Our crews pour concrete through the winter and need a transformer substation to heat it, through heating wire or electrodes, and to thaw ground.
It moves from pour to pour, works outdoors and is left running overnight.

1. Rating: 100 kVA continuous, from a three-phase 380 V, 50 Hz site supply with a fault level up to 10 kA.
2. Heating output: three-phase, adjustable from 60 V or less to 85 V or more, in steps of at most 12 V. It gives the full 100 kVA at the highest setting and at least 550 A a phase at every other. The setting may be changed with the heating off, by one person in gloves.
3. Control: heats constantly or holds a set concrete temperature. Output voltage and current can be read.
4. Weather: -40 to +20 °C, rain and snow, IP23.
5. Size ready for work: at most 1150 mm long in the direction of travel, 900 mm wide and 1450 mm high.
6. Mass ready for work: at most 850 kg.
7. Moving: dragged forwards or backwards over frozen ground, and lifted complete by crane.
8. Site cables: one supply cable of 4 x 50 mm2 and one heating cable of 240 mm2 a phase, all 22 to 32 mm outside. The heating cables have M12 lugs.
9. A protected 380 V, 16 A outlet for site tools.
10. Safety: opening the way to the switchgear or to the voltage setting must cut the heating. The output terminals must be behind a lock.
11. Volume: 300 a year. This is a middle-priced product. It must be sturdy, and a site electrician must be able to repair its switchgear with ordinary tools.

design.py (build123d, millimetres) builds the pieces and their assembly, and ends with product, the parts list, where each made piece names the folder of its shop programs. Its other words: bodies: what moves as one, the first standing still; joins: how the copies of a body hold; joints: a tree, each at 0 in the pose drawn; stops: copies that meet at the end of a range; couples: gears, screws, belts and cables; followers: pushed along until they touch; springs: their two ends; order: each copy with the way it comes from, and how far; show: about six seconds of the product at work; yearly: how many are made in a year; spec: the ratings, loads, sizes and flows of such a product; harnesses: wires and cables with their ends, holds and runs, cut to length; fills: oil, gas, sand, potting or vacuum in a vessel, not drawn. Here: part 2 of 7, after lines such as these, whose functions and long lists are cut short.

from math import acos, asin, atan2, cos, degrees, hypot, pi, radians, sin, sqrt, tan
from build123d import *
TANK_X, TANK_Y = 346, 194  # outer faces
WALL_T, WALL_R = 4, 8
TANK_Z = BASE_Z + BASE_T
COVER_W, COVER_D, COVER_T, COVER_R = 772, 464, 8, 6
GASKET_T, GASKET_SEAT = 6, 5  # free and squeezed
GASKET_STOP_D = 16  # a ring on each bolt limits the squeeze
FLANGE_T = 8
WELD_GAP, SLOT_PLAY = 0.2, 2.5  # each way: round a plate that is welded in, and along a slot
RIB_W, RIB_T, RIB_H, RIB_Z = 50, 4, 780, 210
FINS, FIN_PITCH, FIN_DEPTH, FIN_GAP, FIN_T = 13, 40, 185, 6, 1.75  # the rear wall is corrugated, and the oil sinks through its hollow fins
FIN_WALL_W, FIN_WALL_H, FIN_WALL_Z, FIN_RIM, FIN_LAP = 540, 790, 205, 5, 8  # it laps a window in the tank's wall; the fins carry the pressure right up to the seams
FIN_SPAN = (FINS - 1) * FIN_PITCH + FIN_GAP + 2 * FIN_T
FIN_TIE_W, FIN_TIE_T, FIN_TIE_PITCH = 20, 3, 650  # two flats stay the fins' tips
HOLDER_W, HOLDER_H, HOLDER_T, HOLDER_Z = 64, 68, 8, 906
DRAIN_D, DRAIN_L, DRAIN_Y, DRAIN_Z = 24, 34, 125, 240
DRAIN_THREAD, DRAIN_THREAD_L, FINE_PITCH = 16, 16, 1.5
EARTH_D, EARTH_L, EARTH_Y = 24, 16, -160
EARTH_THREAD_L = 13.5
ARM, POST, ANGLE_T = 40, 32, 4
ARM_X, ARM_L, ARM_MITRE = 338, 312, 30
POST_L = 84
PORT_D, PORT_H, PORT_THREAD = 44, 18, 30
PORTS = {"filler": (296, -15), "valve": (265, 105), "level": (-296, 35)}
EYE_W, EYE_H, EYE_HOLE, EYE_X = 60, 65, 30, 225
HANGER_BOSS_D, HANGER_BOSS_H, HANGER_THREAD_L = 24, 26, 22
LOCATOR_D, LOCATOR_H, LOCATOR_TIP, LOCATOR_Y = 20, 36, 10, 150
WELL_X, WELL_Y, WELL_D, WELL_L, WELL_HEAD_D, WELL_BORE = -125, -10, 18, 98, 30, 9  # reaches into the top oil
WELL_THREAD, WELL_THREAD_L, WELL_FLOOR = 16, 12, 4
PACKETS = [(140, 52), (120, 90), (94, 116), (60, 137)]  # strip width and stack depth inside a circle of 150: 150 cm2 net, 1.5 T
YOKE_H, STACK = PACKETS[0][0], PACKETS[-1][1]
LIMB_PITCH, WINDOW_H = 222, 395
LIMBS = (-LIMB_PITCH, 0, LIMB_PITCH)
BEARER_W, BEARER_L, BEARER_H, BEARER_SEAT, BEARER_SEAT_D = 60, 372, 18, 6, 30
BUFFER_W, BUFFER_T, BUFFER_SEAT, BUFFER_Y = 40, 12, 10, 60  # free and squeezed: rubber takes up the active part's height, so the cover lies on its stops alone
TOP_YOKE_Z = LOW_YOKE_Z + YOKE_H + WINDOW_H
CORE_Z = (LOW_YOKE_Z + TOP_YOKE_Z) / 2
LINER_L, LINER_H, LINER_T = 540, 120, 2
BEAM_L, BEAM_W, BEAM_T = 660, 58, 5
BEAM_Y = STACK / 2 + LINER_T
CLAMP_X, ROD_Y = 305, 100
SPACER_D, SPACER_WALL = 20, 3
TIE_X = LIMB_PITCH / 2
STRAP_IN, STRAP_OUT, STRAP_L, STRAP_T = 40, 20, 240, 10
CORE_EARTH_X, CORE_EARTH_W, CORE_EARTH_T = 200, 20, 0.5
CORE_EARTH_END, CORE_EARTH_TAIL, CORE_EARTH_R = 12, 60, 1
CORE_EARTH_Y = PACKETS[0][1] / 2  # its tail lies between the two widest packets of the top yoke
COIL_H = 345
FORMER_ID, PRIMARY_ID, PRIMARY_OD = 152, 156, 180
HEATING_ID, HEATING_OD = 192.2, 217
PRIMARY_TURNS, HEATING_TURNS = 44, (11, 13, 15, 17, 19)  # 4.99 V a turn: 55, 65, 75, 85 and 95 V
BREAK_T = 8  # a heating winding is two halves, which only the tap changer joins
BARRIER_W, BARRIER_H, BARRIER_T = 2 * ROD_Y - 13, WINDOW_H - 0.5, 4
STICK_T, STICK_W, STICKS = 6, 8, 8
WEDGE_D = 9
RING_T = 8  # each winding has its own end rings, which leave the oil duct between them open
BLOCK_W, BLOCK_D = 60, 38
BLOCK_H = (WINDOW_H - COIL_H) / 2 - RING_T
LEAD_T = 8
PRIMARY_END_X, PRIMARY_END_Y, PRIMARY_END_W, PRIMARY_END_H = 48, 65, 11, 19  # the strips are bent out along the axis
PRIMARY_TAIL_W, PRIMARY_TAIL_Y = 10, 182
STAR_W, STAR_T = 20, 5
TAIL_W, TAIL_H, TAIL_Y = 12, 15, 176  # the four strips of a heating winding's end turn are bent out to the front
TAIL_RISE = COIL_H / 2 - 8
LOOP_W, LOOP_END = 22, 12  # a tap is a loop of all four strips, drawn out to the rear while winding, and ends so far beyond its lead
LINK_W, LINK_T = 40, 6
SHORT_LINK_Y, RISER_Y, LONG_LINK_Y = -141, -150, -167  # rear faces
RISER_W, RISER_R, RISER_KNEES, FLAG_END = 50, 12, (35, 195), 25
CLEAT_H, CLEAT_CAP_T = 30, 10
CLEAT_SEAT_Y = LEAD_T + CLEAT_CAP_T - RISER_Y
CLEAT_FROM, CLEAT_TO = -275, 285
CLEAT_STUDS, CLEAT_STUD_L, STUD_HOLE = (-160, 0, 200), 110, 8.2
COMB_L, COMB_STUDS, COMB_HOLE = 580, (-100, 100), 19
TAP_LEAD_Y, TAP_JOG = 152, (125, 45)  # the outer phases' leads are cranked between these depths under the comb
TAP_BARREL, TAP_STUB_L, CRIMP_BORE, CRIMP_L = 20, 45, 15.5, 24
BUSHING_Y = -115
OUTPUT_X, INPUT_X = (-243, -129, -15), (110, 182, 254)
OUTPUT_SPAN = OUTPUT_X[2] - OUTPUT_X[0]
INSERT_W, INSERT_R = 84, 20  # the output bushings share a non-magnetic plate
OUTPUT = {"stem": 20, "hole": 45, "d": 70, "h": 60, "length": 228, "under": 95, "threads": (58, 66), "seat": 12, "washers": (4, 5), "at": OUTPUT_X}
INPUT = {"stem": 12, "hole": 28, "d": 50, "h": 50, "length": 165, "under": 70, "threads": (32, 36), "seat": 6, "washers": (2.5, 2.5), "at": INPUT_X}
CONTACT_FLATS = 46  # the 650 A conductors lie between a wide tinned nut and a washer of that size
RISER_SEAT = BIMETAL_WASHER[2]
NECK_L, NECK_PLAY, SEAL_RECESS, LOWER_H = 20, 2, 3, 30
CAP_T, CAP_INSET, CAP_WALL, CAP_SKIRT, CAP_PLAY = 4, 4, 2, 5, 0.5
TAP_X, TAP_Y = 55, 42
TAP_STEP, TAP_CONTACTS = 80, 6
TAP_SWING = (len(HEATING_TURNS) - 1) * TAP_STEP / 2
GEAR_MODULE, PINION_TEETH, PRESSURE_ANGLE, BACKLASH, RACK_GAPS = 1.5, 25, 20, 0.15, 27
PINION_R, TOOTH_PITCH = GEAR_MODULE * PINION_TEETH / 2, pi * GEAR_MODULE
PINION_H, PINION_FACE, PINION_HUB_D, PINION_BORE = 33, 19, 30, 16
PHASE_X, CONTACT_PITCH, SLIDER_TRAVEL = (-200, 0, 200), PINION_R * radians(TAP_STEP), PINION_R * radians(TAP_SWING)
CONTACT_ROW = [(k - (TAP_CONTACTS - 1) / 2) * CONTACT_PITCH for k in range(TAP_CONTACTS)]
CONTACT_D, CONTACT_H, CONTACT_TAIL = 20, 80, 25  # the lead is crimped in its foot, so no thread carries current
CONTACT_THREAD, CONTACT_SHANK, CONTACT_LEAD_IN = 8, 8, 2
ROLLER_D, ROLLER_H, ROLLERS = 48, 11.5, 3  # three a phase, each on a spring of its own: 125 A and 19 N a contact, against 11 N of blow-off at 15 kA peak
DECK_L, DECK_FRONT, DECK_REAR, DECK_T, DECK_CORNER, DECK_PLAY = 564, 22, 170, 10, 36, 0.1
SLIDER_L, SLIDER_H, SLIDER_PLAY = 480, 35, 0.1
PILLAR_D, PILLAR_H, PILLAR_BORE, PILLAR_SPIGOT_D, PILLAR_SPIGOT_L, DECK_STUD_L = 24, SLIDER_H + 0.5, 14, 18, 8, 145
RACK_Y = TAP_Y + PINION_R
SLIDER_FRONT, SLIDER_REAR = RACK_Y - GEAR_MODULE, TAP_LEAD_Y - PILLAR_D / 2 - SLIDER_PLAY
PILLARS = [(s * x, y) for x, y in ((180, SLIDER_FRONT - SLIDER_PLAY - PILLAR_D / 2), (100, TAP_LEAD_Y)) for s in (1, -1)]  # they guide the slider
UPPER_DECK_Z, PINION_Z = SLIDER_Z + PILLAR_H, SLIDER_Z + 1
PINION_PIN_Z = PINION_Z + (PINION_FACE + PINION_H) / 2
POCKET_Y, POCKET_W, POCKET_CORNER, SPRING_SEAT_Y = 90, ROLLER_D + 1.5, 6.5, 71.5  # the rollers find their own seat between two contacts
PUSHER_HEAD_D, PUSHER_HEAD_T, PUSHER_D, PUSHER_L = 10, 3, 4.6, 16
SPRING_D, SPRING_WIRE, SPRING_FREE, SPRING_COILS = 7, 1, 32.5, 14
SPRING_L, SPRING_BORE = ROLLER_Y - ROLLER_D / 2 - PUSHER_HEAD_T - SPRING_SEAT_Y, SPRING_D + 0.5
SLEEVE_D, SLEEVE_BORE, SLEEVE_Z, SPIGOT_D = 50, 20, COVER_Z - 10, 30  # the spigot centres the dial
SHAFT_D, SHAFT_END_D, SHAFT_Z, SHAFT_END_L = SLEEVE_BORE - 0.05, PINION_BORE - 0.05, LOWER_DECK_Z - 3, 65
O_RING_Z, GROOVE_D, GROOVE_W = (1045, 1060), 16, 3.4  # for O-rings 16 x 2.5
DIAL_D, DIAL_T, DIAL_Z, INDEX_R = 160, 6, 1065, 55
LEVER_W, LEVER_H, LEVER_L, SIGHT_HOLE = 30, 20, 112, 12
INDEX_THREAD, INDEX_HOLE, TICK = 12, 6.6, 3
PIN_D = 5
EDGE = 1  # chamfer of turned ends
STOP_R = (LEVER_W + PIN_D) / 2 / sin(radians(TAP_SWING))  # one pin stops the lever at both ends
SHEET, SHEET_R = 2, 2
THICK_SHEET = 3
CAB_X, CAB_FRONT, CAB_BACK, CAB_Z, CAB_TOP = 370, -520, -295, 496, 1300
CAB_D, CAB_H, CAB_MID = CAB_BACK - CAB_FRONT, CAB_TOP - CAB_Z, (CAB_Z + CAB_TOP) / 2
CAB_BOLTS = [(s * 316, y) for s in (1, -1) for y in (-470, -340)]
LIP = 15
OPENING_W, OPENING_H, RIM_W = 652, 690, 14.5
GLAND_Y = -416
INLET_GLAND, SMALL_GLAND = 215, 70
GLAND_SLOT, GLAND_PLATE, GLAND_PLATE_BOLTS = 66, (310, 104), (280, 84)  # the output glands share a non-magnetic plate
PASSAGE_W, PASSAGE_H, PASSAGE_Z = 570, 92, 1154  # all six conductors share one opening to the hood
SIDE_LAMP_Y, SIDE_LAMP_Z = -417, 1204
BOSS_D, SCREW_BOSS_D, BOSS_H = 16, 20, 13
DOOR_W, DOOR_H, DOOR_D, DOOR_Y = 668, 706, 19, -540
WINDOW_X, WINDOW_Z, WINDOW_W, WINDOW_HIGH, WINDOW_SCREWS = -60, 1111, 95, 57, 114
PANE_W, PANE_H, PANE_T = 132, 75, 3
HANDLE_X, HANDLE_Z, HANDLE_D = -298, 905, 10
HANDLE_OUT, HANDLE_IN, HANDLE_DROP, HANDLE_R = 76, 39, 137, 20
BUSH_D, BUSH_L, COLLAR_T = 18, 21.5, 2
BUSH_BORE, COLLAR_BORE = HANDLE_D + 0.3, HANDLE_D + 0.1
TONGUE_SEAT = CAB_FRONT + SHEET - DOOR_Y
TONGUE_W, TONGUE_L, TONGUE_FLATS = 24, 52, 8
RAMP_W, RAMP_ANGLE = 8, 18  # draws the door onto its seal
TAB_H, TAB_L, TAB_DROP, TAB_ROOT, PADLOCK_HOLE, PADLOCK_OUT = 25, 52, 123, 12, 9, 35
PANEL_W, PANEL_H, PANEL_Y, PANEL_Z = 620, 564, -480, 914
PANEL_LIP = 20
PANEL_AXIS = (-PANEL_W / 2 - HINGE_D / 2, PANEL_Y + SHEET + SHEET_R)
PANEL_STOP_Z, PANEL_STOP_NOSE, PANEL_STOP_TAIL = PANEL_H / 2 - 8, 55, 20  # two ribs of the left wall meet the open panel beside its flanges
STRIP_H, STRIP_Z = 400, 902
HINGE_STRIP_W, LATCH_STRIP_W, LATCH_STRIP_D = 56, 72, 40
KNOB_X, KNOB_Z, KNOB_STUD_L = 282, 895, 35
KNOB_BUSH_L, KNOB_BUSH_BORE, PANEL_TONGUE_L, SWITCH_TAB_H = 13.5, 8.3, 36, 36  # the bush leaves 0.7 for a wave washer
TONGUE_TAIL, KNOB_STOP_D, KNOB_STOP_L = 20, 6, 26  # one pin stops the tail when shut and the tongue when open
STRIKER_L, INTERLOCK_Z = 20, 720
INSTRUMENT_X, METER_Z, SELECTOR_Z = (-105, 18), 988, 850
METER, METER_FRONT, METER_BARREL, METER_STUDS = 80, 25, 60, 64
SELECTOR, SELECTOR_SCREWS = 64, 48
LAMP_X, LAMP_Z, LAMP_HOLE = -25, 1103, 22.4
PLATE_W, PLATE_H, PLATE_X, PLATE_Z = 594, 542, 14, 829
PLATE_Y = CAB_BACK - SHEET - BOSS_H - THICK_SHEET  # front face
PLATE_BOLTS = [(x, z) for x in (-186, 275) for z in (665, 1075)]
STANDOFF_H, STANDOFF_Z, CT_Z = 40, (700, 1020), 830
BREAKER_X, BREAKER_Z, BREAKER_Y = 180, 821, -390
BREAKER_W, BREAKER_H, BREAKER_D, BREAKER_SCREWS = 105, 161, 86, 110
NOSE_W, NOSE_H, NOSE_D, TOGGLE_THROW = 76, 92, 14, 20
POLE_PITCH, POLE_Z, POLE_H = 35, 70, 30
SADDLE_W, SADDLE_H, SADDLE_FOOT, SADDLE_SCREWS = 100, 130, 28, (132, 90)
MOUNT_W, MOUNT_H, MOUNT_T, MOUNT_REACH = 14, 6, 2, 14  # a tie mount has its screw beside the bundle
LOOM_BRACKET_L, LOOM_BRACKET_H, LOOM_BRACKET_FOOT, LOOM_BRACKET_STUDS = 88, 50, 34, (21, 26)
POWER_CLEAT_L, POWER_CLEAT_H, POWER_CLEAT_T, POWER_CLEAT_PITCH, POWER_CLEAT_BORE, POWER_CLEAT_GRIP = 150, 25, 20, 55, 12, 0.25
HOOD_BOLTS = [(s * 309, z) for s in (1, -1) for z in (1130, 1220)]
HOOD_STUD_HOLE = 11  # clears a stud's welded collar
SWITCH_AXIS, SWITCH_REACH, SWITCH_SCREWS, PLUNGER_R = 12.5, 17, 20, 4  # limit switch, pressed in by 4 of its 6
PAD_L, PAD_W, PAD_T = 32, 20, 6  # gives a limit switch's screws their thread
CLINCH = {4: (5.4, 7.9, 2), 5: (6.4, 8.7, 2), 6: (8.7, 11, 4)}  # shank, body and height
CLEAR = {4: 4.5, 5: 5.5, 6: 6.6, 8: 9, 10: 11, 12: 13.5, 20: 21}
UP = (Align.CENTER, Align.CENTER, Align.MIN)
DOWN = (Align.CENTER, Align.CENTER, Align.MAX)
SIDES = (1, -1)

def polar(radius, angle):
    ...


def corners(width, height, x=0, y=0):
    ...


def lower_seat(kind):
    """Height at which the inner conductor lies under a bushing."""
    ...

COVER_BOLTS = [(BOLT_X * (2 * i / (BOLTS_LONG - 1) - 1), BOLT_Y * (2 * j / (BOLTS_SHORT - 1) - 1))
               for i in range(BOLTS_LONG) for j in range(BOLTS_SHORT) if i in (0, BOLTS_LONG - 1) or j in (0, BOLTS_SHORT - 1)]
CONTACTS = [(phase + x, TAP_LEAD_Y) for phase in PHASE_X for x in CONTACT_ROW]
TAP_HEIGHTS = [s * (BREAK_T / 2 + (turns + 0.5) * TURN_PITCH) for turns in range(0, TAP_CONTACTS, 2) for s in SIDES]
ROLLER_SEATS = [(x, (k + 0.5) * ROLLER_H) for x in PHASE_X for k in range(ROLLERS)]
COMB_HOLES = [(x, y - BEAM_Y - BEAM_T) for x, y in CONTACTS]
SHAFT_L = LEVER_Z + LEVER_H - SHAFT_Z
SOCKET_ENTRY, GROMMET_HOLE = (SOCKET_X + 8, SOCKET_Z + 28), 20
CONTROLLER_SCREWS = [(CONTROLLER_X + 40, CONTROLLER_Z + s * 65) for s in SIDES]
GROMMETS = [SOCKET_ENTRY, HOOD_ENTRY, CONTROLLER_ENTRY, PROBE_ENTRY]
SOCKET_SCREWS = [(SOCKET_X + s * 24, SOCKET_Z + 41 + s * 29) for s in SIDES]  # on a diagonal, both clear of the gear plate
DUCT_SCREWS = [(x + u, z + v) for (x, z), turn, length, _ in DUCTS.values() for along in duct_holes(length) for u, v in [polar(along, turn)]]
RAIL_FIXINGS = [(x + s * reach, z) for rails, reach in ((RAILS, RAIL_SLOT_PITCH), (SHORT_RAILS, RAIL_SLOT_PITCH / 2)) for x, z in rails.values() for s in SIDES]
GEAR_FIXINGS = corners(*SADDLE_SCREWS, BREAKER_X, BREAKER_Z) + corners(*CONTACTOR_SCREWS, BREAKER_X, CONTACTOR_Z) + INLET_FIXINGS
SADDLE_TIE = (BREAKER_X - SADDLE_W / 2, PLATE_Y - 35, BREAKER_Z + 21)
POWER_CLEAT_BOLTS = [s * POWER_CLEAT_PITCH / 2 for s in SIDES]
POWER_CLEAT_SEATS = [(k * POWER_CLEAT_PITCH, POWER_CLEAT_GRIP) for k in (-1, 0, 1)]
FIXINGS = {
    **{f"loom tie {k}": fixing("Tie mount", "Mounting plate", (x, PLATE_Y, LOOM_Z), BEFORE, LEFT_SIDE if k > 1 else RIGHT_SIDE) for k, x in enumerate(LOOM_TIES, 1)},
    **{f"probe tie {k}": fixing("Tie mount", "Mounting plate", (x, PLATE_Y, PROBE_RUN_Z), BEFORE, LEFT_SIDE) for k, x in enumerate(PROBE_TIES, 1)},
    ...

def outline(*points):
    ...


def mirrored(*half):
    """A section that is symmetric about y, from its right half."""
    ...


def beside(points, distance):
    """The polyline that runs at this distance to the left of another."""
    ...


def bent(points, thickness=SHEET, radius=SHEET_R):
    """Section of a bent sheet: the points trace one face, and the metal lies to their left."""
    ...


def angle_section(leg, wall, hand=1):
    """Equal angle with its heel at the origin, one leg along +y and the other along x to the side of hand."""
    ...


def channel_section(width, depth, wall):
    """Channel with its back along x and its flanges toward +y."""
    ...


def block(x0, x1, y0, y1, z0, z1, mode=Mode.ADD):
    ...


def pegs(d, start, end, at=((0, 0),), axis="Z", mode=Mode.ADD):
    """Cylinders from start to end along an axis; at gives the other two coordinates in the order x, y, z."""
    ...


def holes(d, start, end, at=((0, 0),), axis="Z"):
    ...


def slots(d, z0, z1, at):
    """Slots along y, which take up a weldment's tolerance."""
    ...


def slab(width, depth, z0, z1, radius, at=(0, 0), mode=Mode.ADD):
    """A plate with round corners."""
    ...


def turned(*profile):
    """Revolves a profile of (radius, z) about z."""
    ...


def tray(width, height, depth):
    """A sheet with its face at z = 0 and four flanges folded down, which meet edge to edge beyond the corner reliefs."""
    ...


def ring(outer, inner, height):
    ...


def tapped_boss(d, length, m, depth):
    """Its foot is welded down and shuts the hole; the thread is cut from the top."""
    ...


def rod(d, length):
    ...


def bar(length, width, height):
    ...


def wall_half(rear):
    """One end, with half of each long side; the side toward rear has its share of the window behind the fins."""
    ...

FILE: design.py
def make_drain_wall():
    """The left half, turned round, with the drain's hole."""
    with BuildPart() as part:
        wall_half(-1)
        holes(14, TANK_X - WALL_T, TANK_X, [(-DRAIN_Y, DRAIN_Z - TANK_Z)], "X")
    return part.part


def make_fin_wall():
    """Origin: middle of the lower edge, on the face that lies on the tank."""
    with BuildPart() as part:
        block(-FIN_WALL_W / 2, FIN_WALL_W / 2, 0, FIN_T, 0, FIN_WALL_H)
        with GridLocations(FIN_PITCH, 1, FINS, 1):
            x = FIN_GAP / 2
            block(-x - FIN_T, x + FIN_T, 0, FIN_DEPTH, FIN_RIM, FIN_WALL_H - FIN_RIM)
            block(-x, x, 0, FIN_DEPTH - FIN_T, FIN_RIM + FIN_T, FIN_WALL_H - FIN_RIM - FIN_T, Mode.SUBTRACT)
    return part.part


def make_fin_tie():
    return bar(FIN_SPAN, FIN_TIE_W, FIN_TIE_T)


def cover_blank(thickness, hole=CLEAR[10]):
    slab(COVER_W, COVER_D, 0, thickness, COVER_R)
    holes(hole, 0, thickness, COVER_BOLTS)


def make_tank_flange():
    """It is the jig for the wall: both halves are spread into it, and their two seams take up what is left."""
    with BuildPart() as part:
        cover_blank(FLANGE_T)
        slab(2 * (TANK_X + WELD_GAP), 2 * (TANK_Y + WELD_GAP), 0, FLANGE_T, WALL_R + WALL_T, mode=Mode.SUBTRACT)
    return part.part


def make_cover_gasket():
    with BuildPart() as part:
        cover_blank(GASKET_T, GASKET_STOP_D + 0.5)
        slab(2 * TANK_X + 2, 2 * TANK_Y + 2, 0, GASKET_T, WALL_R + WALL_T, mode=Mode.SUBTRACT)
    return part.part


def make_gasket_stop():
    return ring(GASKET_STOP_D, CLEAR[10], GASKET_SEAT)


def make_cooling_rib():
    return bar(RIB_T, RIB_W, RIB_H)


def make_plate_holder():
    return bar(HOLDER_H, HOLDER_T, HOLDER_W)


def make_drain_boss():
    with BuildPart() as part:
        add(ring(DRAIN_D, DRAIN_THREAD - FINE_PITCH, DRAIN_L))
        holes(DRAIN_THREAD, DRAIN_L - DRAIN_THREAD_L, DRAIN_L)
    return part.part


def make_earth_boss():
    return tapped_boss(EARTH_D, EARTH_L, 10, EARTH_THREAD_L)


def make_right_arm():
    """Carries the cabinet. Origin: the heel, at the tank's wall."""
    with BuildPart() as part:
        extrude(Plane.XZ * Rot(0, 0, 180) * angle_section(ARM, ANGLE_T), ARM_L, dir=(0, -1, 0))
        split(bisect_by=Plane((0, -ARM_L, 0), z_dir=(0, *polar(1, ARM_MITRE))))
        holes(CLEAR[8], -ANGLE_T, 0, [(x - ARM_X, y + TANK_Y) for x, y in CAB_BOLTS if x > 0])
    return part.part


def make_left_arm():
    with BuildPart() as part:
        mirror(make_right_arm(), Plane.YZ)
    return part.part


def make_arm_post():
    with BuildPart() as part:
        extrude(angle_section(POST, ANGLE_T), POST_L)
    return part.part


def make_tank_cover():
    with BuildPart() as part:
        cover_blank(COVER_T)
        slab(OUTPUT_SPAN + INSERT_W + 2 * WELD_GAP, INSERT_W + 2 * WELD_GAP, 0, COVER_T, INSERT_R, (OUTPUT_X[1], BUSHING_Y), Mode.SUBTRACT)
        holes(INPUT["hole"], 0, COVER_T, [(x, BUSHING_Y) for x in INPUT_X])
        holes(SLEEVE_D + 0.4, 0, COVER_T, [(TAP_X, TAP_Y)])
        holes(PORT_THREAD + 1, 0, COVER_T, PORTS.values())
        holes(WELL_D + 0.4, 0, COVER_T, [(WELL_X, WELL_Y)])
    return part.part


def make_bushing_plate():
    """Welded flush into the cover, so that no ring of magnetic steel lies round a single output phase."""
    with BuildPart() as part:
        slab(OUTPUT_SPAN + INSERT_W, INSERT_W, 0, COVER_T, INSERT_R)
        holes(OUTPUT["hole"], 0, COVER_T, [(x - OUTPUT_X[1], 0) for x in OUTPUT_X])
    return part.part


def make_port_boss():
    return ring(PORT_D, PORT_THREAD, PORT_H)


def make_thermometer_well():
    """Shut at its foot, so that the oil switch comes out without opening the tank. Origin: on the cover."""
    with BuildPart() as part:
        pegs(WELL_HEAD_D, 0, PORT_H)
        pegs(WELL_D, -WELL_L, 0)
        chamfer(part.edges().sort_by(Axis.Z)[0], EDGE)
        holes(WELL_BORE, WELL_FLOOR + WELL_BORE / 2 - WELL_L, PORT_H)
        holes(WELL_THREAD - FINE_PITCH, PORT_H - WELL_THREAD_L - 3 * FINE_PITCH, PORT_H)
        holes(WELL_THREAD, PORT_H - WELL_THREAD_L, PORT_H)  # M16 x 1.5
    return part.part


def make_hanger_boss():
    return tapped_boss(HANGER_BOSS_D, HANGER_BOSS_H, 12, HANGER_THREAD_L)


def make_lifting_eye():
    centre = [(0, EYE_H - EYE_W / 2)]
    with BuildPart() as part:
        block(-EYE_W / 2, EYE_W / 2, 0, EYE_H - EYE_W / 2, 0, COVER_T)
        pegs(EYE_W, 0, COVER_T, centre)
        holes(EYE_HOLE, 0, COVER_T, centre)
    return part.part


# Core, clamps and coils

def stepped(strip):
    """A stack of mitred strips in four widths; strip gives the outline for half a width."""
    # The sheets overlap at each joint in a step lap, which is drawn as one plane
    with BuildPart() as part:
        for width, depth in PACKETS:
            extrude(outline(*strip(width / 2)), depth / 2, both=True)
    return part.part


def make_yoke():
    """The window lies toward +y."""
    stack = stepped(lambda w: [(-LIMB_PITCH - w, -w), (LIMB_PITCH + w, -w), (LIMB_PITCH - w, w), (w, w), (0, 0), (-w, w), (w - LIMB_PITCH, w)])
    half, back = CORE_EARTH_W / 2 + SLOT_PLAY, -YOKE_H / 2
    with BuildPart() as part:
        add(stack)
        # The sheets part round the earth strip's tail, which is drawn as a pocket
        block(CORE_EARTH_X - half, CORE_EARTH_X + half, back, back + CORE_EARTH_TAIL + SLOT_PLAY, CORE_EARTH_Y, CORE_EARTH_Y + CORE_EARTH_T, Mode.SUBTRACT)
    return part.part


def make_outer_limb():
    """The window lies toward -x."""
    end = TOP_YOKE_Z - CORE_Z
    return stepped(lambda w: [(w, -end - w), (w, end + w), (-w, end - w), (-w, w - end)])


def make_centre_limb():
    end = TOP_YOKE_Z - CORE_Z
    return stepped(lambda w: [(0, -end), (w, w - end), (w, end - w), (0, end), (-w, end - w), (-w, w - end)])


def make_yoke_liner():
    return bar(LINER_L, LINER_H, LINER_T)


def yoke_beam(top, bottom):
    """A channel with its back on y = 0, and holes at these x to both sides in its top and bottom flange."""
    extrude(Plane.YZ * Rot(0, 0, -90) * channel_section(YOKE_H, BEAM_W, BEAM_T), BEAM_L / 2, both=True)
    holes(CLEAR[12], 0, BEAM_T, [(s * CLAMP_X, 0) for s in SIDES], "Y")
    holes(CLEAR[12], 0, YOKE_H / 2, [(s * top, ROD_Y - BEAM_Y) for s in SIDES])
    holes(CLEAR[12], 0, -YOKE_H / 2, [(s * bottom, ROD_Y - BEAM_Y) for s in SIDES])


def make_lower_beam():
    with BuildPart() as part:
        yoke_beam(TIE_X, LIMB_PITCH)
    return part.part


def make_upper_beam():
    """The front one; the studs of the risers' cleat are plug welded in its web."""
    with BuildPart() as part:
        yoke_beam(CLAMP_X, TIE_X)
        holes(STUD_HOLE, 0, BEAM_T, [(-x, 0) for x in CLEAT_STUDS], "Y")
    return part.part


def make_comb_beam():
    """The upper rear one, which carries the lead comb and the core's earth."""
    with BuildPart() as part:
        yoke_beam(CLAMP_X, TIE_X)
        holes(STUD_HOLE, 0, BEAM_T, [(x, 0) for x in COMB_STUDS], "Y")
        holes(CLEAR[6], 0, YOKE_H / 2, [(CORE_EARTH_X, ROD_Y - BEAM_Y)])
    return part.part


def make_clamp_spacer():
    """Limits the squeeze on the yoke, whose stack is made up with a sheet or two until the liners are tight."""
    return ring(SPACER_D, SPACER_D - 2 * SPACER_WALL, 2 * BEAM_Y)


def make_bearer():
    at = [(0, s * ROD_Y) for s in SIDES]
    with BuildPart() as part:
        Box(BEARER_W, BEARER_L, BEARER_H, align=UP)
        holes(CLEAR[12], 0, BEARER_H, at)
        holes(BEARER_SEAT_D, 0, BEARER_SEAT, at)
        holes(LOCATOR_D + 2, 0, BEARER_H, [(0, LOCATOR_Y)])
    return part.part


def make_bearer_buffer():
    return bar(BUFFER_W, BUFFER_W, BUFFER_T)


def make_yoke_strap():
    """Lies across the upper beams and keeps the top yoke down."""
    with BuildPart() as part:
        block(-STRAP_IN, STRAP_OUT, -STRAP_L / 2, STRAP_L / 2, 0, STRAP_T)
        holes(CLEAR[12], 0, STRAP_T, [(0, s * ROD_Y) for s in SIDES])
    return part.part


def make_core_earth():
    """The core's one bond to its beams: the clamp studs squeeze its tail between the yoke's sheets."""
    y = CORE_EARTH_Y - ROD_Y
    face = [(CORE_EARTH_END, CORE_EARTH_T), (y, CORE_EARTH_T), (y, -CORE_EARTH_TAIL)]
    with BuildPart() as part:
        extrude(Plane.YZ * bent(face, CORE_EARTH_T, CORE_EARTH_R), CORE_EARTH_W / 2, both=True)
        holes(CLEAR[6], 0, CORE_EARTH_T)
    return part.part


def make_coil_block():
    return bar(BLOCK_W, BLOCK_D, BLOCK_H)


def make_end_ring():
    """On a heating winding."""
    return ring(HEATING_OD, HEATING_ID, RING_T)


def make_inner_end_ring():
    """On a primary, whose end rises through its gap."""
    with BuildPart() as part:
        add(ring(PRIMARY_OD, FORMER_ID, RING_T))
        block(PRIMARY_END_X - LEAD_T / 2 - 1, PRIMARY_END_X + LEAD_T / 2 + 1, 0, -PRIMARY_OD, 0, RING_T, Mode.SUBTRACT)
    return part.part


def make_coil_former():
    return ring(PRIMARY_ID, FORMER_ID, COIL_H)


def make_primary_winding():
    with BuildPart() as part:
        add(ring(PRIMARY_OD, PRIMARY_ID, COIL_H))
        for z in (-PRIMARY_END_H, COIL_H):  # start and finish
            block(PRIMARY_END_X - LEAD_T / 2, PRIMARY_END_X + LEAD_T / 2, -PRIMARY_END_Y, -PRIMARY_END_Y - PRIMARY_END_W, z, z + PRIMARY_END_H)
    return part.part


def heating_half(side):
    """From its tail at the front, by two tap loops, to its open end at the back, which is doubled like them. Origin: the middle of the whole coil."""
    with BuildPart() as part:
        pegs(HEATING_OD, side * BREAK_T / 2, side * COIL_H / 2)
        block(-TAIL_W / 2, TAIL_W / 2, 0, -TAIL_Y, side * TAIL_RISE - TAIL_H / 2, side * TAIL_RISE + TAIL_H / 2)
        for x, z in zip(CONTACT_ROW, TAP_HEIGHTS):
            if z * side > 0:
                block(x - LOOP_W / 2, x + LOOP_W / 2, 0, TAP_LEAD_Y + LOOP_END, z - TAIL_H / 2, z + TAIL_H / 2)
        holes(HEATING_ID, -COIL_H, COIL_H)
    return part.part


def make_heating_winding():
    return heating_half(-1)


def make_upper_heating_winding():
    return heating_half(1)


def make_break_ring():
    """Keeps the halves apart, and passes the clamping force from one to the other."""
    return ring(HEATING_OD, HEATING_ID, BREAK_T)


def make_phase_barrier():
    """Stands between two coils, shut in by the yokes and two tie rods."""
    return bar(BARRIER_H, BARRIER_W, BARRIER_T)


def make_duct_stick():
    return bar(STICK_T, STICK_W, COIL_H)


def make_coil_wedge():
    return rod(WEDGE_D, COIL_H)


def make_primary_tail():
    """Leads one end of a primary out over the end rings."""
    with BuildPart() as part:
        block(-LEAD_T / 2, LEAD_T / 2, -PRIMARY_END_Y - PRIMARY_END_W, -PRIMARY_TAIL_Y, 0, PRIMARY_TAIL_W)
    return part.part


def make_star_bar():
    return bar(2 * LIMB_PITCH + STAR_W, STAR_W, STAR_T)


def delta_link(run):
    """From a lower tail to the upper one that stands so far to its right."""
    with BuildPart() as part:
        with BuildSketch():
            SlotCenterToCenter(hypot(run, 2 * TAIL_RISE), LINK_W, degrees(atan2(2 * TAIL_RISE, run)))
            with Locations([(s * run / 2, s * TAIL_RISE) for s in SIDES]):
                Rectangle(TAIL_W + 2 * WELD_GAP, TAIL_H + 2 * WELD_GAP, mode=Mode.SUBTRACT)
        extrude(amount=LINK_T)
    return part.part


def make_short_delta_link():
    return delta_link(-LIMB_PITCH)


def make_long_delta_link():
    return delta_link(2 * LIMB_PITCH)


def riser(phase):
    """From the upper tail of a heating winding, at the origin, to the flag under its bushing."""
    x, top, stem = OUTPUT_X[phase] - LIMBS[phase], lower_seat(OUTPUT) - RISER_SEAT - CORE_Z - TAIL_RISE, BUSHING_Y - RISER_Y
    neck = top - RISER_R - 2 * LEAD_T
    path = [(0, -RISER_W / 2), (0, RISER_KNEES[0]), (x, RISER_KNEES[1]), (x, neck)]
    with BuildPart() as part:
        extrude(Plane.XZ * outline(*beside(path, -RISER_W / 2), *beside(path, RISER_W / 2)[::-1]), LEAD_T)
        extrude(Plane.YZ.offset(x) * bent([(stem + FLAG_END, top), (-LEAD_T, top), (-LEAD_T, neck)], LEAD_T, RISER_R), RISER_W / 2, both=True)
        Box(TAIL_W + 2 * WELD_GAP, 2 * LEAD_T, TAIL_H + 2 * SLOT_PLAY, mode=Mode.SUBTRACT)  # the flag is set to the bushing's height before this is welded
        holes(CLEAR[20], top - LEAD_T, top, [(x, stem)])
    return part.part


def make_riser_a():
    return riser(0)


def make_riser_b():
    return riser(1)


def make_riser_c():
    return riser(2)


def cleat(thickness):
    with BuildPart() as part:
        block(CLEAT_FROM, CLEAT_TO, -CLEAT_H / 2, CLEAT_H / 2, 0, thickness)
        holes(CLEAR[8], 0, thickness, [(x, 0) for x in CLEAT_STUDS])
    return part.part


def make_riser_cleat():
    return cleat(-RISER_Y - BEAM_Y - BEAM_T)


def make_cleat_cap():
    return cleat(CLEAT_CAP_T)


def make_lead_comb():
    """Spaces the eighteen tap leads behind the rear beam."""
    deep = CLEAT_SEAT_Y - BEAM_Y - BEAM_T
    with BuildPart() as part:
        block(-COMB_L / 2, COMB_L / 2, 0, deep, -CLEAT_H / 2, CLEAT_H / 2)
        holes(COMB_HOLE, -CLEAT_H / 2, CLEAT_H / 2, COMB_HOLES)
        holes(CLEAR[8], 0, deep, [(x, 0) for x in COMB_STUDS], "Y")
    return part.part


# Bushings

def insulator(kind):
    """One shed over a foot at z = 0, and a neck that passes the cover."""
    bore, neck, r, h, seal = kind["stem"] / 2 + 1, (kind["hole"] - NECK_PLAY) / 2, kind["d"] / 2, kind["h"], kind["stem"] / 2 + 7
    waist = r - 8
    with BuildPart() as part:
        with BuildSketch(Plane.XZ) as section:
            Polygon((bore, -NECK_L - GASKET_SEAT), (neck, -NECK_L - GASKET_SEAT), (neck, 0), (r, 0), (r, 0.2 * h), (waist, 0.35 * h), (waist, 0.5 * h),
                    (r, 0.55 * h), (r, 0.65 * h), (waist + 1, 0.8 * h), (waist + 1, h), (seal, h), (seal, h - SEAL_RECESS), (bore, h - SEAL_RECESS), align=None)
            fillet(section.vertices().filter_by(lambda v: v.X >= waist and v.Y > 0), 2)
        revolve(axis=Axis.Z)
    return part.part


def lower_insulator(kind):
    with BuildPart() as part:
        add(ring(kind["d"], kind["stem"] + 2, LOWER_H))
        fillet(part.edges().group_by(Axis.Z)[0].sort_by(SortBy.RADIUS)[-1], 8)
        holes(kind["hole"] + NECK_PLAY, LOWER_H - 12, LOWER_H)
    return part.part


def bushing_cap(kind):
    bore, r = (kind["stem"] + CAP_PLAY) / 2, kind["d"] / 2 - CAP_INSET
    with BuildPart() as part:
        turned((bore, 0), (r - CAP_WALL, 0), (r - CAP_WALL, -CAP_SKIRT), (r, -CAP_SKIRT), (r, CAP_T - CAP_WALL), (r - CAP_WALL, CAP_T), (bore, CAP_T))
    return part.part


def bushing_stem(kind):
    """Threaded from both ends; the seal lies on the plain shank. Origin: the lower end."""
    with BuildPart() as part:
        pegs(kind["stem"], 0, kind["length"])
        chamfer(part.edges().filter_by(GeomType.CIRCLE), kind["stem"] / 10)
    return part.part


def make_output_insulator():
    return insulator(OUTPUT)


def make_input_insulator():
    return insulator(INPUT)


def make_output_lower_insulator():
    return lower_insulator(OUTPUT)


def make_input_lower_insulator():
    return lower_insulator(INPUT)


def make_output_cap():
    return bushing_cap(OUTPUT)


def make_input_cap():
    return bushing_cap(INPUT)


def make_output_stem():
    return bushing_stem(OUTPUT)


def make_input_stem():
    return bushing_stem(INPUT)


def make_output_gasket():
    return ring(OUTPUT["d"], OUTPUT["hole"] - NECK_PLAY, GASKET_T)


def make_input_gasket():
    return ring(INPUT["d"], INPUT["hole"] - NECK_PLAY, GASKET_T)

def make_output_seal():
    return ring(OUTPUT["stem"] + 12, OUTPUT["stem"], GASKET_T)


def make_input_seal():
    return ring(INPUT["stem"] + 12, INPUT["stem"], GASKET_T)


def make_output_cushion():
    return ring(OUTPUT["d"], OUTPUT["hole"] - NECK_PLAY / 2, LINER_T)


def make_input_cushion():
    return ring(INPUT["d"], INPUT["hole"], LINER_T)


def make_output_contact_nut():
    with BuildPart() as part:
        with BuildSketch():
            RegularPolygon(CONTACT_FLATS / 2, 6, major_radius=False)
        extrude(amount=OUTPUT["seat"])
        holes(OUTPUT["stem"], 0, OUTPUT["seat"])  # M20
    return part.part


def make_output_pressure_washer():
    return ring(CONTACT_FLATS, CLEAR[20], OUTPUT["washers"][0])


# Tap changer

def make_tap_sleeve():
    high = DIAL_Z - SLEEVE_Z
    with BuildPart() as part:
        pegs(SLEEVE_D, 0, high)
        pegs(SPIGOT_D, high, high + DIAL_T)
        holes(SLEEVE_BORE, 0, high + DIAL_T)
        chamfer(part.edges().filter_by(GeomType.CIRCLE).group_by(SortBy.RADIUS)[0].sort_by(Axis.Z)[-1], EDGE)  # lead-in for the O-rings
    return part.part


def make_tap_dial():
    """Its middle notch is set square to the cover's front edge."""
    angles = [k * TAP_STEP - TAP_SWING - 90 for k in range(len(HEATING_TURNS))]
    with BuildPart() as part:
        add(ring(DIAL_D, SPIGOT_D + WELD_GAP, DIAL_T))
        holes(INDEX_HOLE, 0, DIAL_T, [polar(INDEX_R, a) for a in angles])
        holes(PIN_D, 0, DIAL_T, [(0, STOP_R)])
        with Locations([Rot(0, 0, a) * Pos(DIAL_D / 2, 0) * Rot(0, 0, 45) for a in angles]):  # a notch marks each tap
            Box(TICK * sqrt(2), TICK * sqrt(2), DIAL_T, align=UP, mode=Mode.SUBTRACT)
    return part.part


def tap_deck(contact_hole):
    """One of the two boards that carry the contacts and the pinion's shaft; the slider runs between them."""
    with BuildPart() as part:
        block(-DECK_L / 2, DECK_L / 2, DECK_FRONT, DECK_REAR, 0, DECK_T)
        chamfer(part.edges().filter_by(Axis.Z).group_by(Axis.Y)[0], DECK_CORNER)  # clears the level float
        holes(contact_hole + DECK_PLAY, 0, DECK_T, CONTACTS)
        holes(PILLAR_SPIGOT_D, 0, DECK_T, PILLARS)
        holes(PINION_BORE + DECK_PLAY, 0, DECK_T, [(TAP_X, TAP_Y)])
    return part.part


def make_lower_tap_deck():
    return tap_deck(CONTACT_D)


def make_upper_tap_deck():
    return tap_deck(CONTACT_THREAD)


def make_deck_pillar():
    """It floats on its stud, so that the decks line up with the shaft before the nuts are drawn tight."""
    with BuildPart() as part:
        pegs(PILLAR_D, 0, PILLAR_H)
        pegs(PILLAR_SPIGOT_D - SLIDER_PLAY, -PILLAR_SPIGOT_L, PILLAR_H + PILLAR_SPIGOT_L)
        holes(PILLAR_BORE, -PILLAR_SPIGOT_L, PILLAR_H + PILLAR_SPIGOT_L)
    return part.part


def make_tap_contact():
    """Origin: the shoulder, under the upper deck."""
    r, bore, tail = CONTACT_D / 2, CRIMP_BORE / 2, CONTACT_THREAD / 2
    with BuildPart() as part:
        turned((0, CRIMP_L - CONTACT_H), (bore, CRIMP_L - CONTACT_H), (bore, -CONTACT_H), (r, -CONTACT_H), (r, -CONTACT_LEAD_IN), (r - CONTACT_LEAD_IN, 0),
               (tail, 0), (tail, CONTACT_TAIL - EDGE), (tail - EDGE, CONTACT_TAIL), (0, CONTACT_TAIL))  # M8 beyond the shank
    return part.part


def make_tap_slider():
    """Pockets for the rollers in its rear edge, a rack in its front edge."""
    slope = tan(radians(PRESSURE_ANGLE))
    gap = mirrored(*(((TOOTH_PITCH / 2 + BACKLASH) / 2 - y * slope, y) for y in (-GEAR_MODULE, 1.25 * GEAR_MODULE)))
    with BuildPart() as part:
        block(-SLIDER_L / 2, SLIDER_L / 2, SLIDER_FRONT, SLIDER_REAR, 0, SLIDER_H)
        with BuildSketch():
            with Locations([(x, POCKET_Y + ROLLER_D) for x in PHASE_X]):
                RectangleRounded(POCKET_W, 2 * ROLLER_D, POCKET_CORNER)
            with Locations((TAP_X, RACK_Y)), GridLocations(TOOTH_PITCH, 1, RACK_GAPS, 1):
                add(gap)
        extrude(amount=SLIDER_H, mode=Mode.SUBTRACT)
        holes(SPRING_BORE, SPRING_SEAT_Y, POCKET_Y, ROLLER_SEATS, "Y")
    return part.part


def make_tap_pinion():
    """Involute teeth, one of them along x, as is the hub's cross pin."""
    base, root, tip = PINION_R * cos(radians(PRESSURE_ANGLE)), PINION_R - 1.25 * GEAR_MODULE, PINION_R + GEAR_MODULE

    def unwound(radius):
        return tan(acos(base / radius)) - acos(base / radius)

    def flank(radius, side):
        return polar(radius, side * degrees((TOOTH_PITCH / 2 - BACKLASH) / 2 / PINION_R + unwound(PINION_R) - unwound(radius)))

    with BuildSketch() as tooth:
        with BuildLine():
            for s in SIDES:
                Line((0, 0), flank(base, s))
                ThreePointArc(*(flank(radius, s) for radius in (base, PINION_R, tip)))
            ThreePointArc(flank(tip, 1), (tip, 0), flank(tip, -1))
        make_face()
    with BuildPart() as part:
        with BuildSketch():
            Circle(root)
            with PolarLocations(0, PINION_TEETH):
                add(tooth.sketch)
        extrude(amount=PINION_FACE)
        pegs(PINION_HUB_D, PINION_FACE, PINION_H)
        holes(PINION_BORE, 0, PINION_H)
        holes(PIN_D, -PINION_HUB_D, PINION_HUB_D, [(0, PINION_PIN_Z - PINION_Z)], "X")
    return part.part


def make_contact_roller():
    with BuildPart() as part:
        pegs(ROLLER_D, 0, ROLLER_H)
        chamfer(part.edges().filter_by(GeomType.CIRCLE), EDGE)
    return part.part


def make_roller_pusher():
    head, stem = PUSHER_HEAD_D / 2, PUSHER_D / 2
    with BuildPart() as part:
        turned((0, -PUSHER_L), (stem - EDGE, -PUSHER_L), (stem, EDGE - PUSHER_L), (stem, 0), (head, 0), (head, PUSHER_HEAD_T), (0, PUSHER_HEAD_T))
    return part.part


def make_contact_spring():
    return ring(SPRING_D, SPRING_D - 2 * SPRING_WIRE, SPRING_L)


def make_tap_shaft():
    """Origin: its lower end."""
    with BuildPart() as part:
        pegs(SHAFT_END_D, 0, SHAFT_END_L)
        pegs(SHAFT_D, SHAFT_END_L, SHAFT_L)
        ends = part.edges().filter_by(GeomType.CIRCLE).sort_by(Axis.Z)
        chamfer([ends[0], ends[-1]], EDGE)
        with Locations([(0, 0, z - SHAFT_Z - GROOVE_W / 2) for z in O_RING_Z]):
            add(ring(SLEEVE_BORE, GROOVE_D, GROOVE_W), mode=Mode.SUBTRACT)
        holes(PIN_D, -SHAFT_D, SHAFT_D, [(0, PINION_PIN_Z - SHAFT_Z)], "Y")
        holes(PIN_D, -SHAFT_D, SHAFT_D, [(0, SHAFT_L - LEVER_H / 2)], "X")
    return part.part


def make_tap_lever():
    """A crank with the index plunger half way out, and a hole through which the dial's notch shows."""
    with BuildPart() as part:
        with BuildSketch():
            with Locations((0, -LEVER_L / 2)):
                SlotCenterToCenter(LEVER_L, LEVER_W, 90)
        extrude(amount=LEVER_H)
        holes(SLEEVE_BORE, 0, LEVER_H)
        holes(INDEX_THREAD, 0, LEVER_H, [(0, -INDEX_R)])  # M12 x 1.5
        holes(SIGHT_HOLE, 0, LEVER_H, [(0, -DIAL_D / 2)])
        holes(8, 0, LEVER_H, [(0, -LEVER_L)])  # M8
        holes(PIN_D, -LEVER_W, LEVER_W, [(0, LEVER_H / 2)], "X")
    return part.part


# Cabinet

def make_cabinet_shell():
    """Front and both sides. Origin: middle of the lower front edge."""
    fold = SHEET + SHEET_R
    with BuildPart() as part:
        extrude(bent([(-CAB_X, CAB_D), (-CAB_X, 0), (CAB_X, 0), (CAB_X, CAB_D)]), CAB_H - fold)
        block(fold - CAB_X, CAB_X - fold, 0, SHEET, CAB_H - fold, CAB_H - SHEET)
        with BuildSketch(Plane.XZ):
            with Locations((0, CAB_H / 2)):
                RectangleRounded(OPENING_W, OPENING_H, fold)
        extrude(amount=-SHEET, mode=Mode.SUBTRACT)
        holes(LAMP_HOLE, CAB_X - SHEET, CAB_X, [(SIDE_LAMP_Y - CAB_FRONT, SIDE_LAMP_Z - CAB_Z)], "X")
    return part.part


def make_cabinet_back():
    """Origin: middle of the lower edge."""
    with BuildPart() as part:
        block(SHEET - CAB_X, CAB_X - SHEET, 0, CAB_H - SHEET, 0, SHEET)
        slab(PASSAGE_W, PASSAGE_H, 0, SHEET, 10, (0, PASSAGE_Z - CAB_Z), Mode.SUBTRACT)
        slots(CLEAR[6], 0, SHEET, [(x, z - CAB_Z) for x, z in HOOD_BOLTS])
        holes(CLEAR[5], 0, SHEET, [(x, z - CAB_Z) for x, z in SOCKET_SCREWS + CONTROLLER_SCREWS])
        holes(GROMMET_HOLE, 0, SHEET, [(x, z - CAB_Z) for x, z in GROMMETS])
    return part.part


def make_cabinet_floor():
    mid = (CAB_FRONT + CAB_BACK) / 2
    with BuildPart() as part:
        slab(2 * (CAB_X - SHEET), CAB_D - 2 * SHEET, 0, SHEET, SHEET_R)
        with BuildSketch():
            with Locations((OUTPUT_X[1], GLAND_Y - mid)):
                SlotCenterToCenter(OUTPUT_SPAN, GLAND_SLOT)
        extrude(amount=SHEET, mode=Mode.SUBTRACT)
        holes(CLEAR[6], 0, SHEET, corners(*GLAND_PLATE_BOLTS, OUTPUT_X[1], GLAND_Y - mid))
        holes(40.3, 0, SHEET, [(INLET_GLAND, GLAND_Y - mid)])  # gland hole M40
        holes(20.3, 0, SHEET, [(SMALL_GLAND, GLAND_Y - mid)])  # gland hole M20
        slots(CLEAR[8], 0, SHEET, [(x, y - mid) for x, y in CAB_BOLTS])
    return part.part


def make_gland_plate():
    with BuildPart() as part:
        slab(*GLAND_PLATE, 0, THICK_SHEET, 5)
        holes(40.3, 0, THICK_SHEET, [(x - OUTPUT_X[1], 0) for x in OUTPUT_X])  # gland holes M40
        holes(CLEAR[6], 0, THICK_SHEET, corners(*GLAND_PLATE_BOLTS))
    return part.part


def make_cabinet_roof():
    x = CAB_X + SHEET
    with BuildPart() as part:
        extrude(Plane.XZ * bent([(x, -LIP), (x, 0), (-x, 0), (-x, -LIP)]), CAB_D / 2, both=True)
    return part.part


def make_door_rim():
    """Half of the collar that the door's seal closes on."""
    x, y = OPENING_W / 2, OPENING_H / 2
    with BuildPart() as part:
        extrude(bent([(0, -y), (x, -y), (x, y), (0, y)]), RIM_W)
    return part.part


def make_hinge_strip():
    return bar(HINGE_STRIP_W, 2 * PANEL_STOP_Z - THICK_SHEET, THICK_SHEET)


def make_panel_stop():
    """Reaches from the cabinet's front to its back. Origin: in the left front corner."""
    reach, deep, relief = PANEL_AXIS[0] - SHEET_R + CAB_X - 2 * SHEET, CAB_D - 2 * SHEET, 2 * SHEET_R
    with BuildPart() as part:
        extrude(outline((relief, 0), (reach, 0), (reach, PANEL_STOP_NOSE), (PANEL_STOP_TAIL, deep), (0, deep), (0, relief)), THICK_SHEET / 2, both=True)
        fillet(part.edges().filter_by(Axis.Z).group_by(Axis.X)[-1], 2)
    return part.part


def make_latch_strip():
    with BuildPart() as part:
        block(2 * THICK_SHEET + 3, LATCH_STRIP_W, 0, THICK_SHEET, -STRIP_H / 2, STRIP_H / 2)
        tab = bent([(0, LATCH_STRIP_D), (0, 0), (LATCH_STRIP_W, 0)], THICK_SHEET, THICK_SHEET)
        extrude(Plane.XY.offset(-STRIP_H / 2) * tab, SWITCH_TAB_H)
    return part.part


def make_switch_pad():
    with BuildPart() as part:
        slab(PAD_L, PAD_W, 0, PAD_T, 2)
        holes(4, 0, PAD_T, [(s * SWITCH_SCREWS / 2, 0) for s in SIDES])  # M4
    return part.part


def make_screw_boss():
    return ring(SCREW_BOSS_D, 8, BOSS_H)


def make_door():
    window = (WINDOW_X, WINDOW_Z - CAB_MID)
    with BuildPart() as part:
        tray(DOOR_W, DOOR_H, DOOR_D)
        slab(WINDOW_W, WINDOW_HIGH, -SHEET, 0, 1, window, Mode.SUBTRACT)
        holes(CLEAR[4], -SHEET, 0, [(WINDOW_X + s * WINDOW_SCREWS / 2, window[1]) for s in SIDES])
        holes(BUSH_D + 0.2, -SHEET, 0, [(HANDLE_X, HANDLE_Z - CAB_MID)])
        with Locations((HANDLE_X - THICK_SHEET, HANDLE_Z - TAB_DROP - CAB_MID)):
            Box(THICK_SHEET + 0.2, TAB_H + 0.2, SHEET, align=DOWN, mode=Mode.SUBTRACT)
    return part.part


def make_window_pane():
    with BuildPart() as part:
        slab(PANE_W, PANE_H, 0, PANE_T, 3)
        holes(CLEAR[4], 0, PANE_T, [(s * WINDOW_SCREWS / 2, 0) for s in SIDES])
    return part.part


def make_handle():
    """Origin: on the spindle, in the door's face."""
    with BuildPart() as part:
        with BuildLine():
            FilletPolyline((0, HANDLE_IN, 0), (0, -HANDLE_OUT, 0), (0, -HANDLE_OUT, -HANDLE_DROP), radius=HANDLE_R)
        with BuildSketch(Plane.XZ.offset(-HANDLE_IN)):
            Circle(HANDLE_D / 2)
        sweep()
        for s in SIDES:  # flats for the tongue, on the M10 end
            block(s * TONGUE_FLATS / 2, s * HANDLE_D, TONGUE_SEAT, HANDLE_IN, -HANDLE_D, HANDLE_D, Mode.SUBTRACT)
    return part.part


def make_handle_bush():
    return ring(BUSH_D, BUSH_BORE, BUSH_L)


def make_handle_collar():
    return ring(BUSH_D, COLLAR_BORE, COLLAR_T)


def tongue(length, tail=TONGUE_W / 2):
    slab(length + tail, TONGUE_W, 0, THICK_SHEET, 3, ((tail - length) / 2, 0))


def make_latch_tongue():
    with BuildPart() as part:
        tongue(TONGUE_L)
        with BuildSketch():
            Circle(HANDLE_D / 2 + 0.1)
            Rectangle(TONGUE_FLATS + 0.2, 2 * HANDLE_D, mode=Mode.INTERSECT)
        extrude(amount=THICK_SHEET, mode=Mode.SUBTRACT)
        for s in SIDES:
            split(bisect_by=Plane((0, s * (TONGUE_W / 2 - RAMP_W), 0), z_dir=(0, *polar(1, 90 + s * RAMP_ANGLE))))
    return part.part


def make_panel_tongue():
    with BuildPart() as part:
        tongue(PANEL_TONGUE_L, TONGUE_TAIL)
        holes(8, 0, THICK_SHEET)  # M8, locked by a nut on each side
    return part.part


def make_knob_bush():
    return ring(BOSS_D, KNOB_BUSH_BORE, KNOB_BUSH_L)


def make_knob_stop():
    return rod(KNOB_STOP_D, KNOB_STOP_L)


def tab(root):
    """A padlock's eye, which is welded on at x = 0 and reaches past that by root."""
    with BuildPart() as part:
        block(-root, TAB_L, -TAB_H / 2, TAB_H / 2, -THICK_SHEET / 2, THICK_SHEET / 2)
        fillet(part.edges().filter_by(Axis.Z).group_by(Axis.X)[-1], 3)
        holes(PADLOCK_HOLE, -THICK_SHEET, THICK_SHEET, [(PADLOCK_OUT, 0)])
    return part.part


def make_padlock_tab():
    return tab(0)


def make_door_tab():
    return tab(TAB_ROOT)


def make_inner_panel():
    def cut(d, at):
        holes(d, -SHEET, 0, [(x, z - PANEL_Z) for x, z in at])

    with BuildPart() as part:
        tray(PANEL_W, PANEL_H, PANEL_LIP)
        slab(NOSE_W + 3, NOSE_H + 3, -SHEET, 0, 2, (BREAKER_X, BREAKER_Z - PANEL_Z), Mode.SUBTRACT)
        cut(LAMP_HOLE, [(LAMP_X, LAMP_Z)])
        cut(CLEAR[8], [(KNOB_X, KNOB_Z)])
        for x in INSTRUMENT_X:
            cut(METER_BARREL + 1, [(x, METER_Z)])
            cut(12, [(x, SELECTOR_Z)])
            cut(CLEAR[4], corners(METER_STUDS, METER_STUDS, x, METER_Z) + corners(SELECTOR_SCREWS, SELECTOR_SCREWS, x, SELECTOR_Z))
    return part.part


def make_striker():
    return rod(BOSS_D, STRIKER_L)


def make_mounting_plate():
    def cut(d, at):
        holes(d, -THICK_SHEET, 0, [(x - PLATE_X, z - PLATE_Z) for x, z in at])

    with BuildPart() as part:
        slab(PLATE_W, PLATE_H, -THICK_SHEET, 0, 5)
        cut(CLEAR[8], PLATE_BOLTS + [(x, z) for x in OUTPUT_X for z in STANDOFF_Z])
        cut(CLINCH[6][0], GEAR_FIXINGS)
        cut(CLINCH[5][0], RAIL_FIXINGS + [tuple(point["screw"].position)[::2] for point in FIXINGS.values() if point["on"] == "Mounting plate"])
        cut(CLINCH[4][0], DUCT_SCREWS)
    return part.part


def make_breaker_saddle():
    """Brings the breaker's nose up to the panel."""
    x, toe, high = SADDLE_W / 2, SADDLE_W / 2 + SADDLE_FOOT, PLATE_Y - BREAKER_Y
    face = [(toe, THICK_SHEET), (x, THICK_SHEET), (x, high), (-x, high), (-x, THICK_SHEET), (-toe, THICK_SHEET)]
    with BuildPart() as part:
        extrude(Plane.XZ * bent(face, THICK_SHEET, THICK_SHEET), SADDLE_H / 2, both=True)
        holes(CLEAR[6], 0, THICK_SHEET, corners(*SADDLE_SCREWS))
        holes(CLINCH[5][0], high - THICK_SHEET, high, corners(POLE_PITCH, BREAKER_SCREWS))
        holes(CLINCH[5][0], -x, THICK_SHEET - x, [(SADDLE_TIE[2] - BREAKER_Z, PLATE_Y - SADDLE_TIE[1] + MOUNT_REACH)], "X")
    return part.part


def make_loom_bracket():
    """Holds the loom's fixed clip beside the panel's hinge; it is bolted on once the gear plate has gone by. Origin: its heel."""
    gauge, pitch = LOOM_BRACKET_STUDS
    with BuildPart() as part:
        extrude(bent([(0, LOOM_BRACKET_FOOT), (0, 0), (LOOM_BRACKET_L, 0)], THICK_SHEET, THICK_SHEET), LOOM_BRACKET_H / 2, both=True)
        fillet(part.edges().filter_by(Axis.Y).group_by(Axis.X)[-1], 15)
        holes(HOOD_STUD_HOLE, 0, THICK_SHEET, [(gauge, s * pitch / 2) for s in SIDES], "X")
    return part.part


def make_power_cleat():
    """One of two halves that grip the three cables to the bushings, and keep their short-circuit forces off the porcelain. Origin: in the split."""
    with BuildPart() as part:
        block(-POWER_CLEAT_L / 2, POWER_CLEAT_L / 2, -POWER_CLEAT_H, 0, 0, POWER_CLEAT_T)
        holes(POWER_CLEAT_BORE, 0, POWER_CLEAT_T, POWER_CLEAT_SEATS)
        holes(CLEAR[6], -POWER_CLEAT_H, 0, [(x, POWER_CLEAT_T / 2) for x in POWER_CLEAT_BOLTS], "Y")
    return part.part
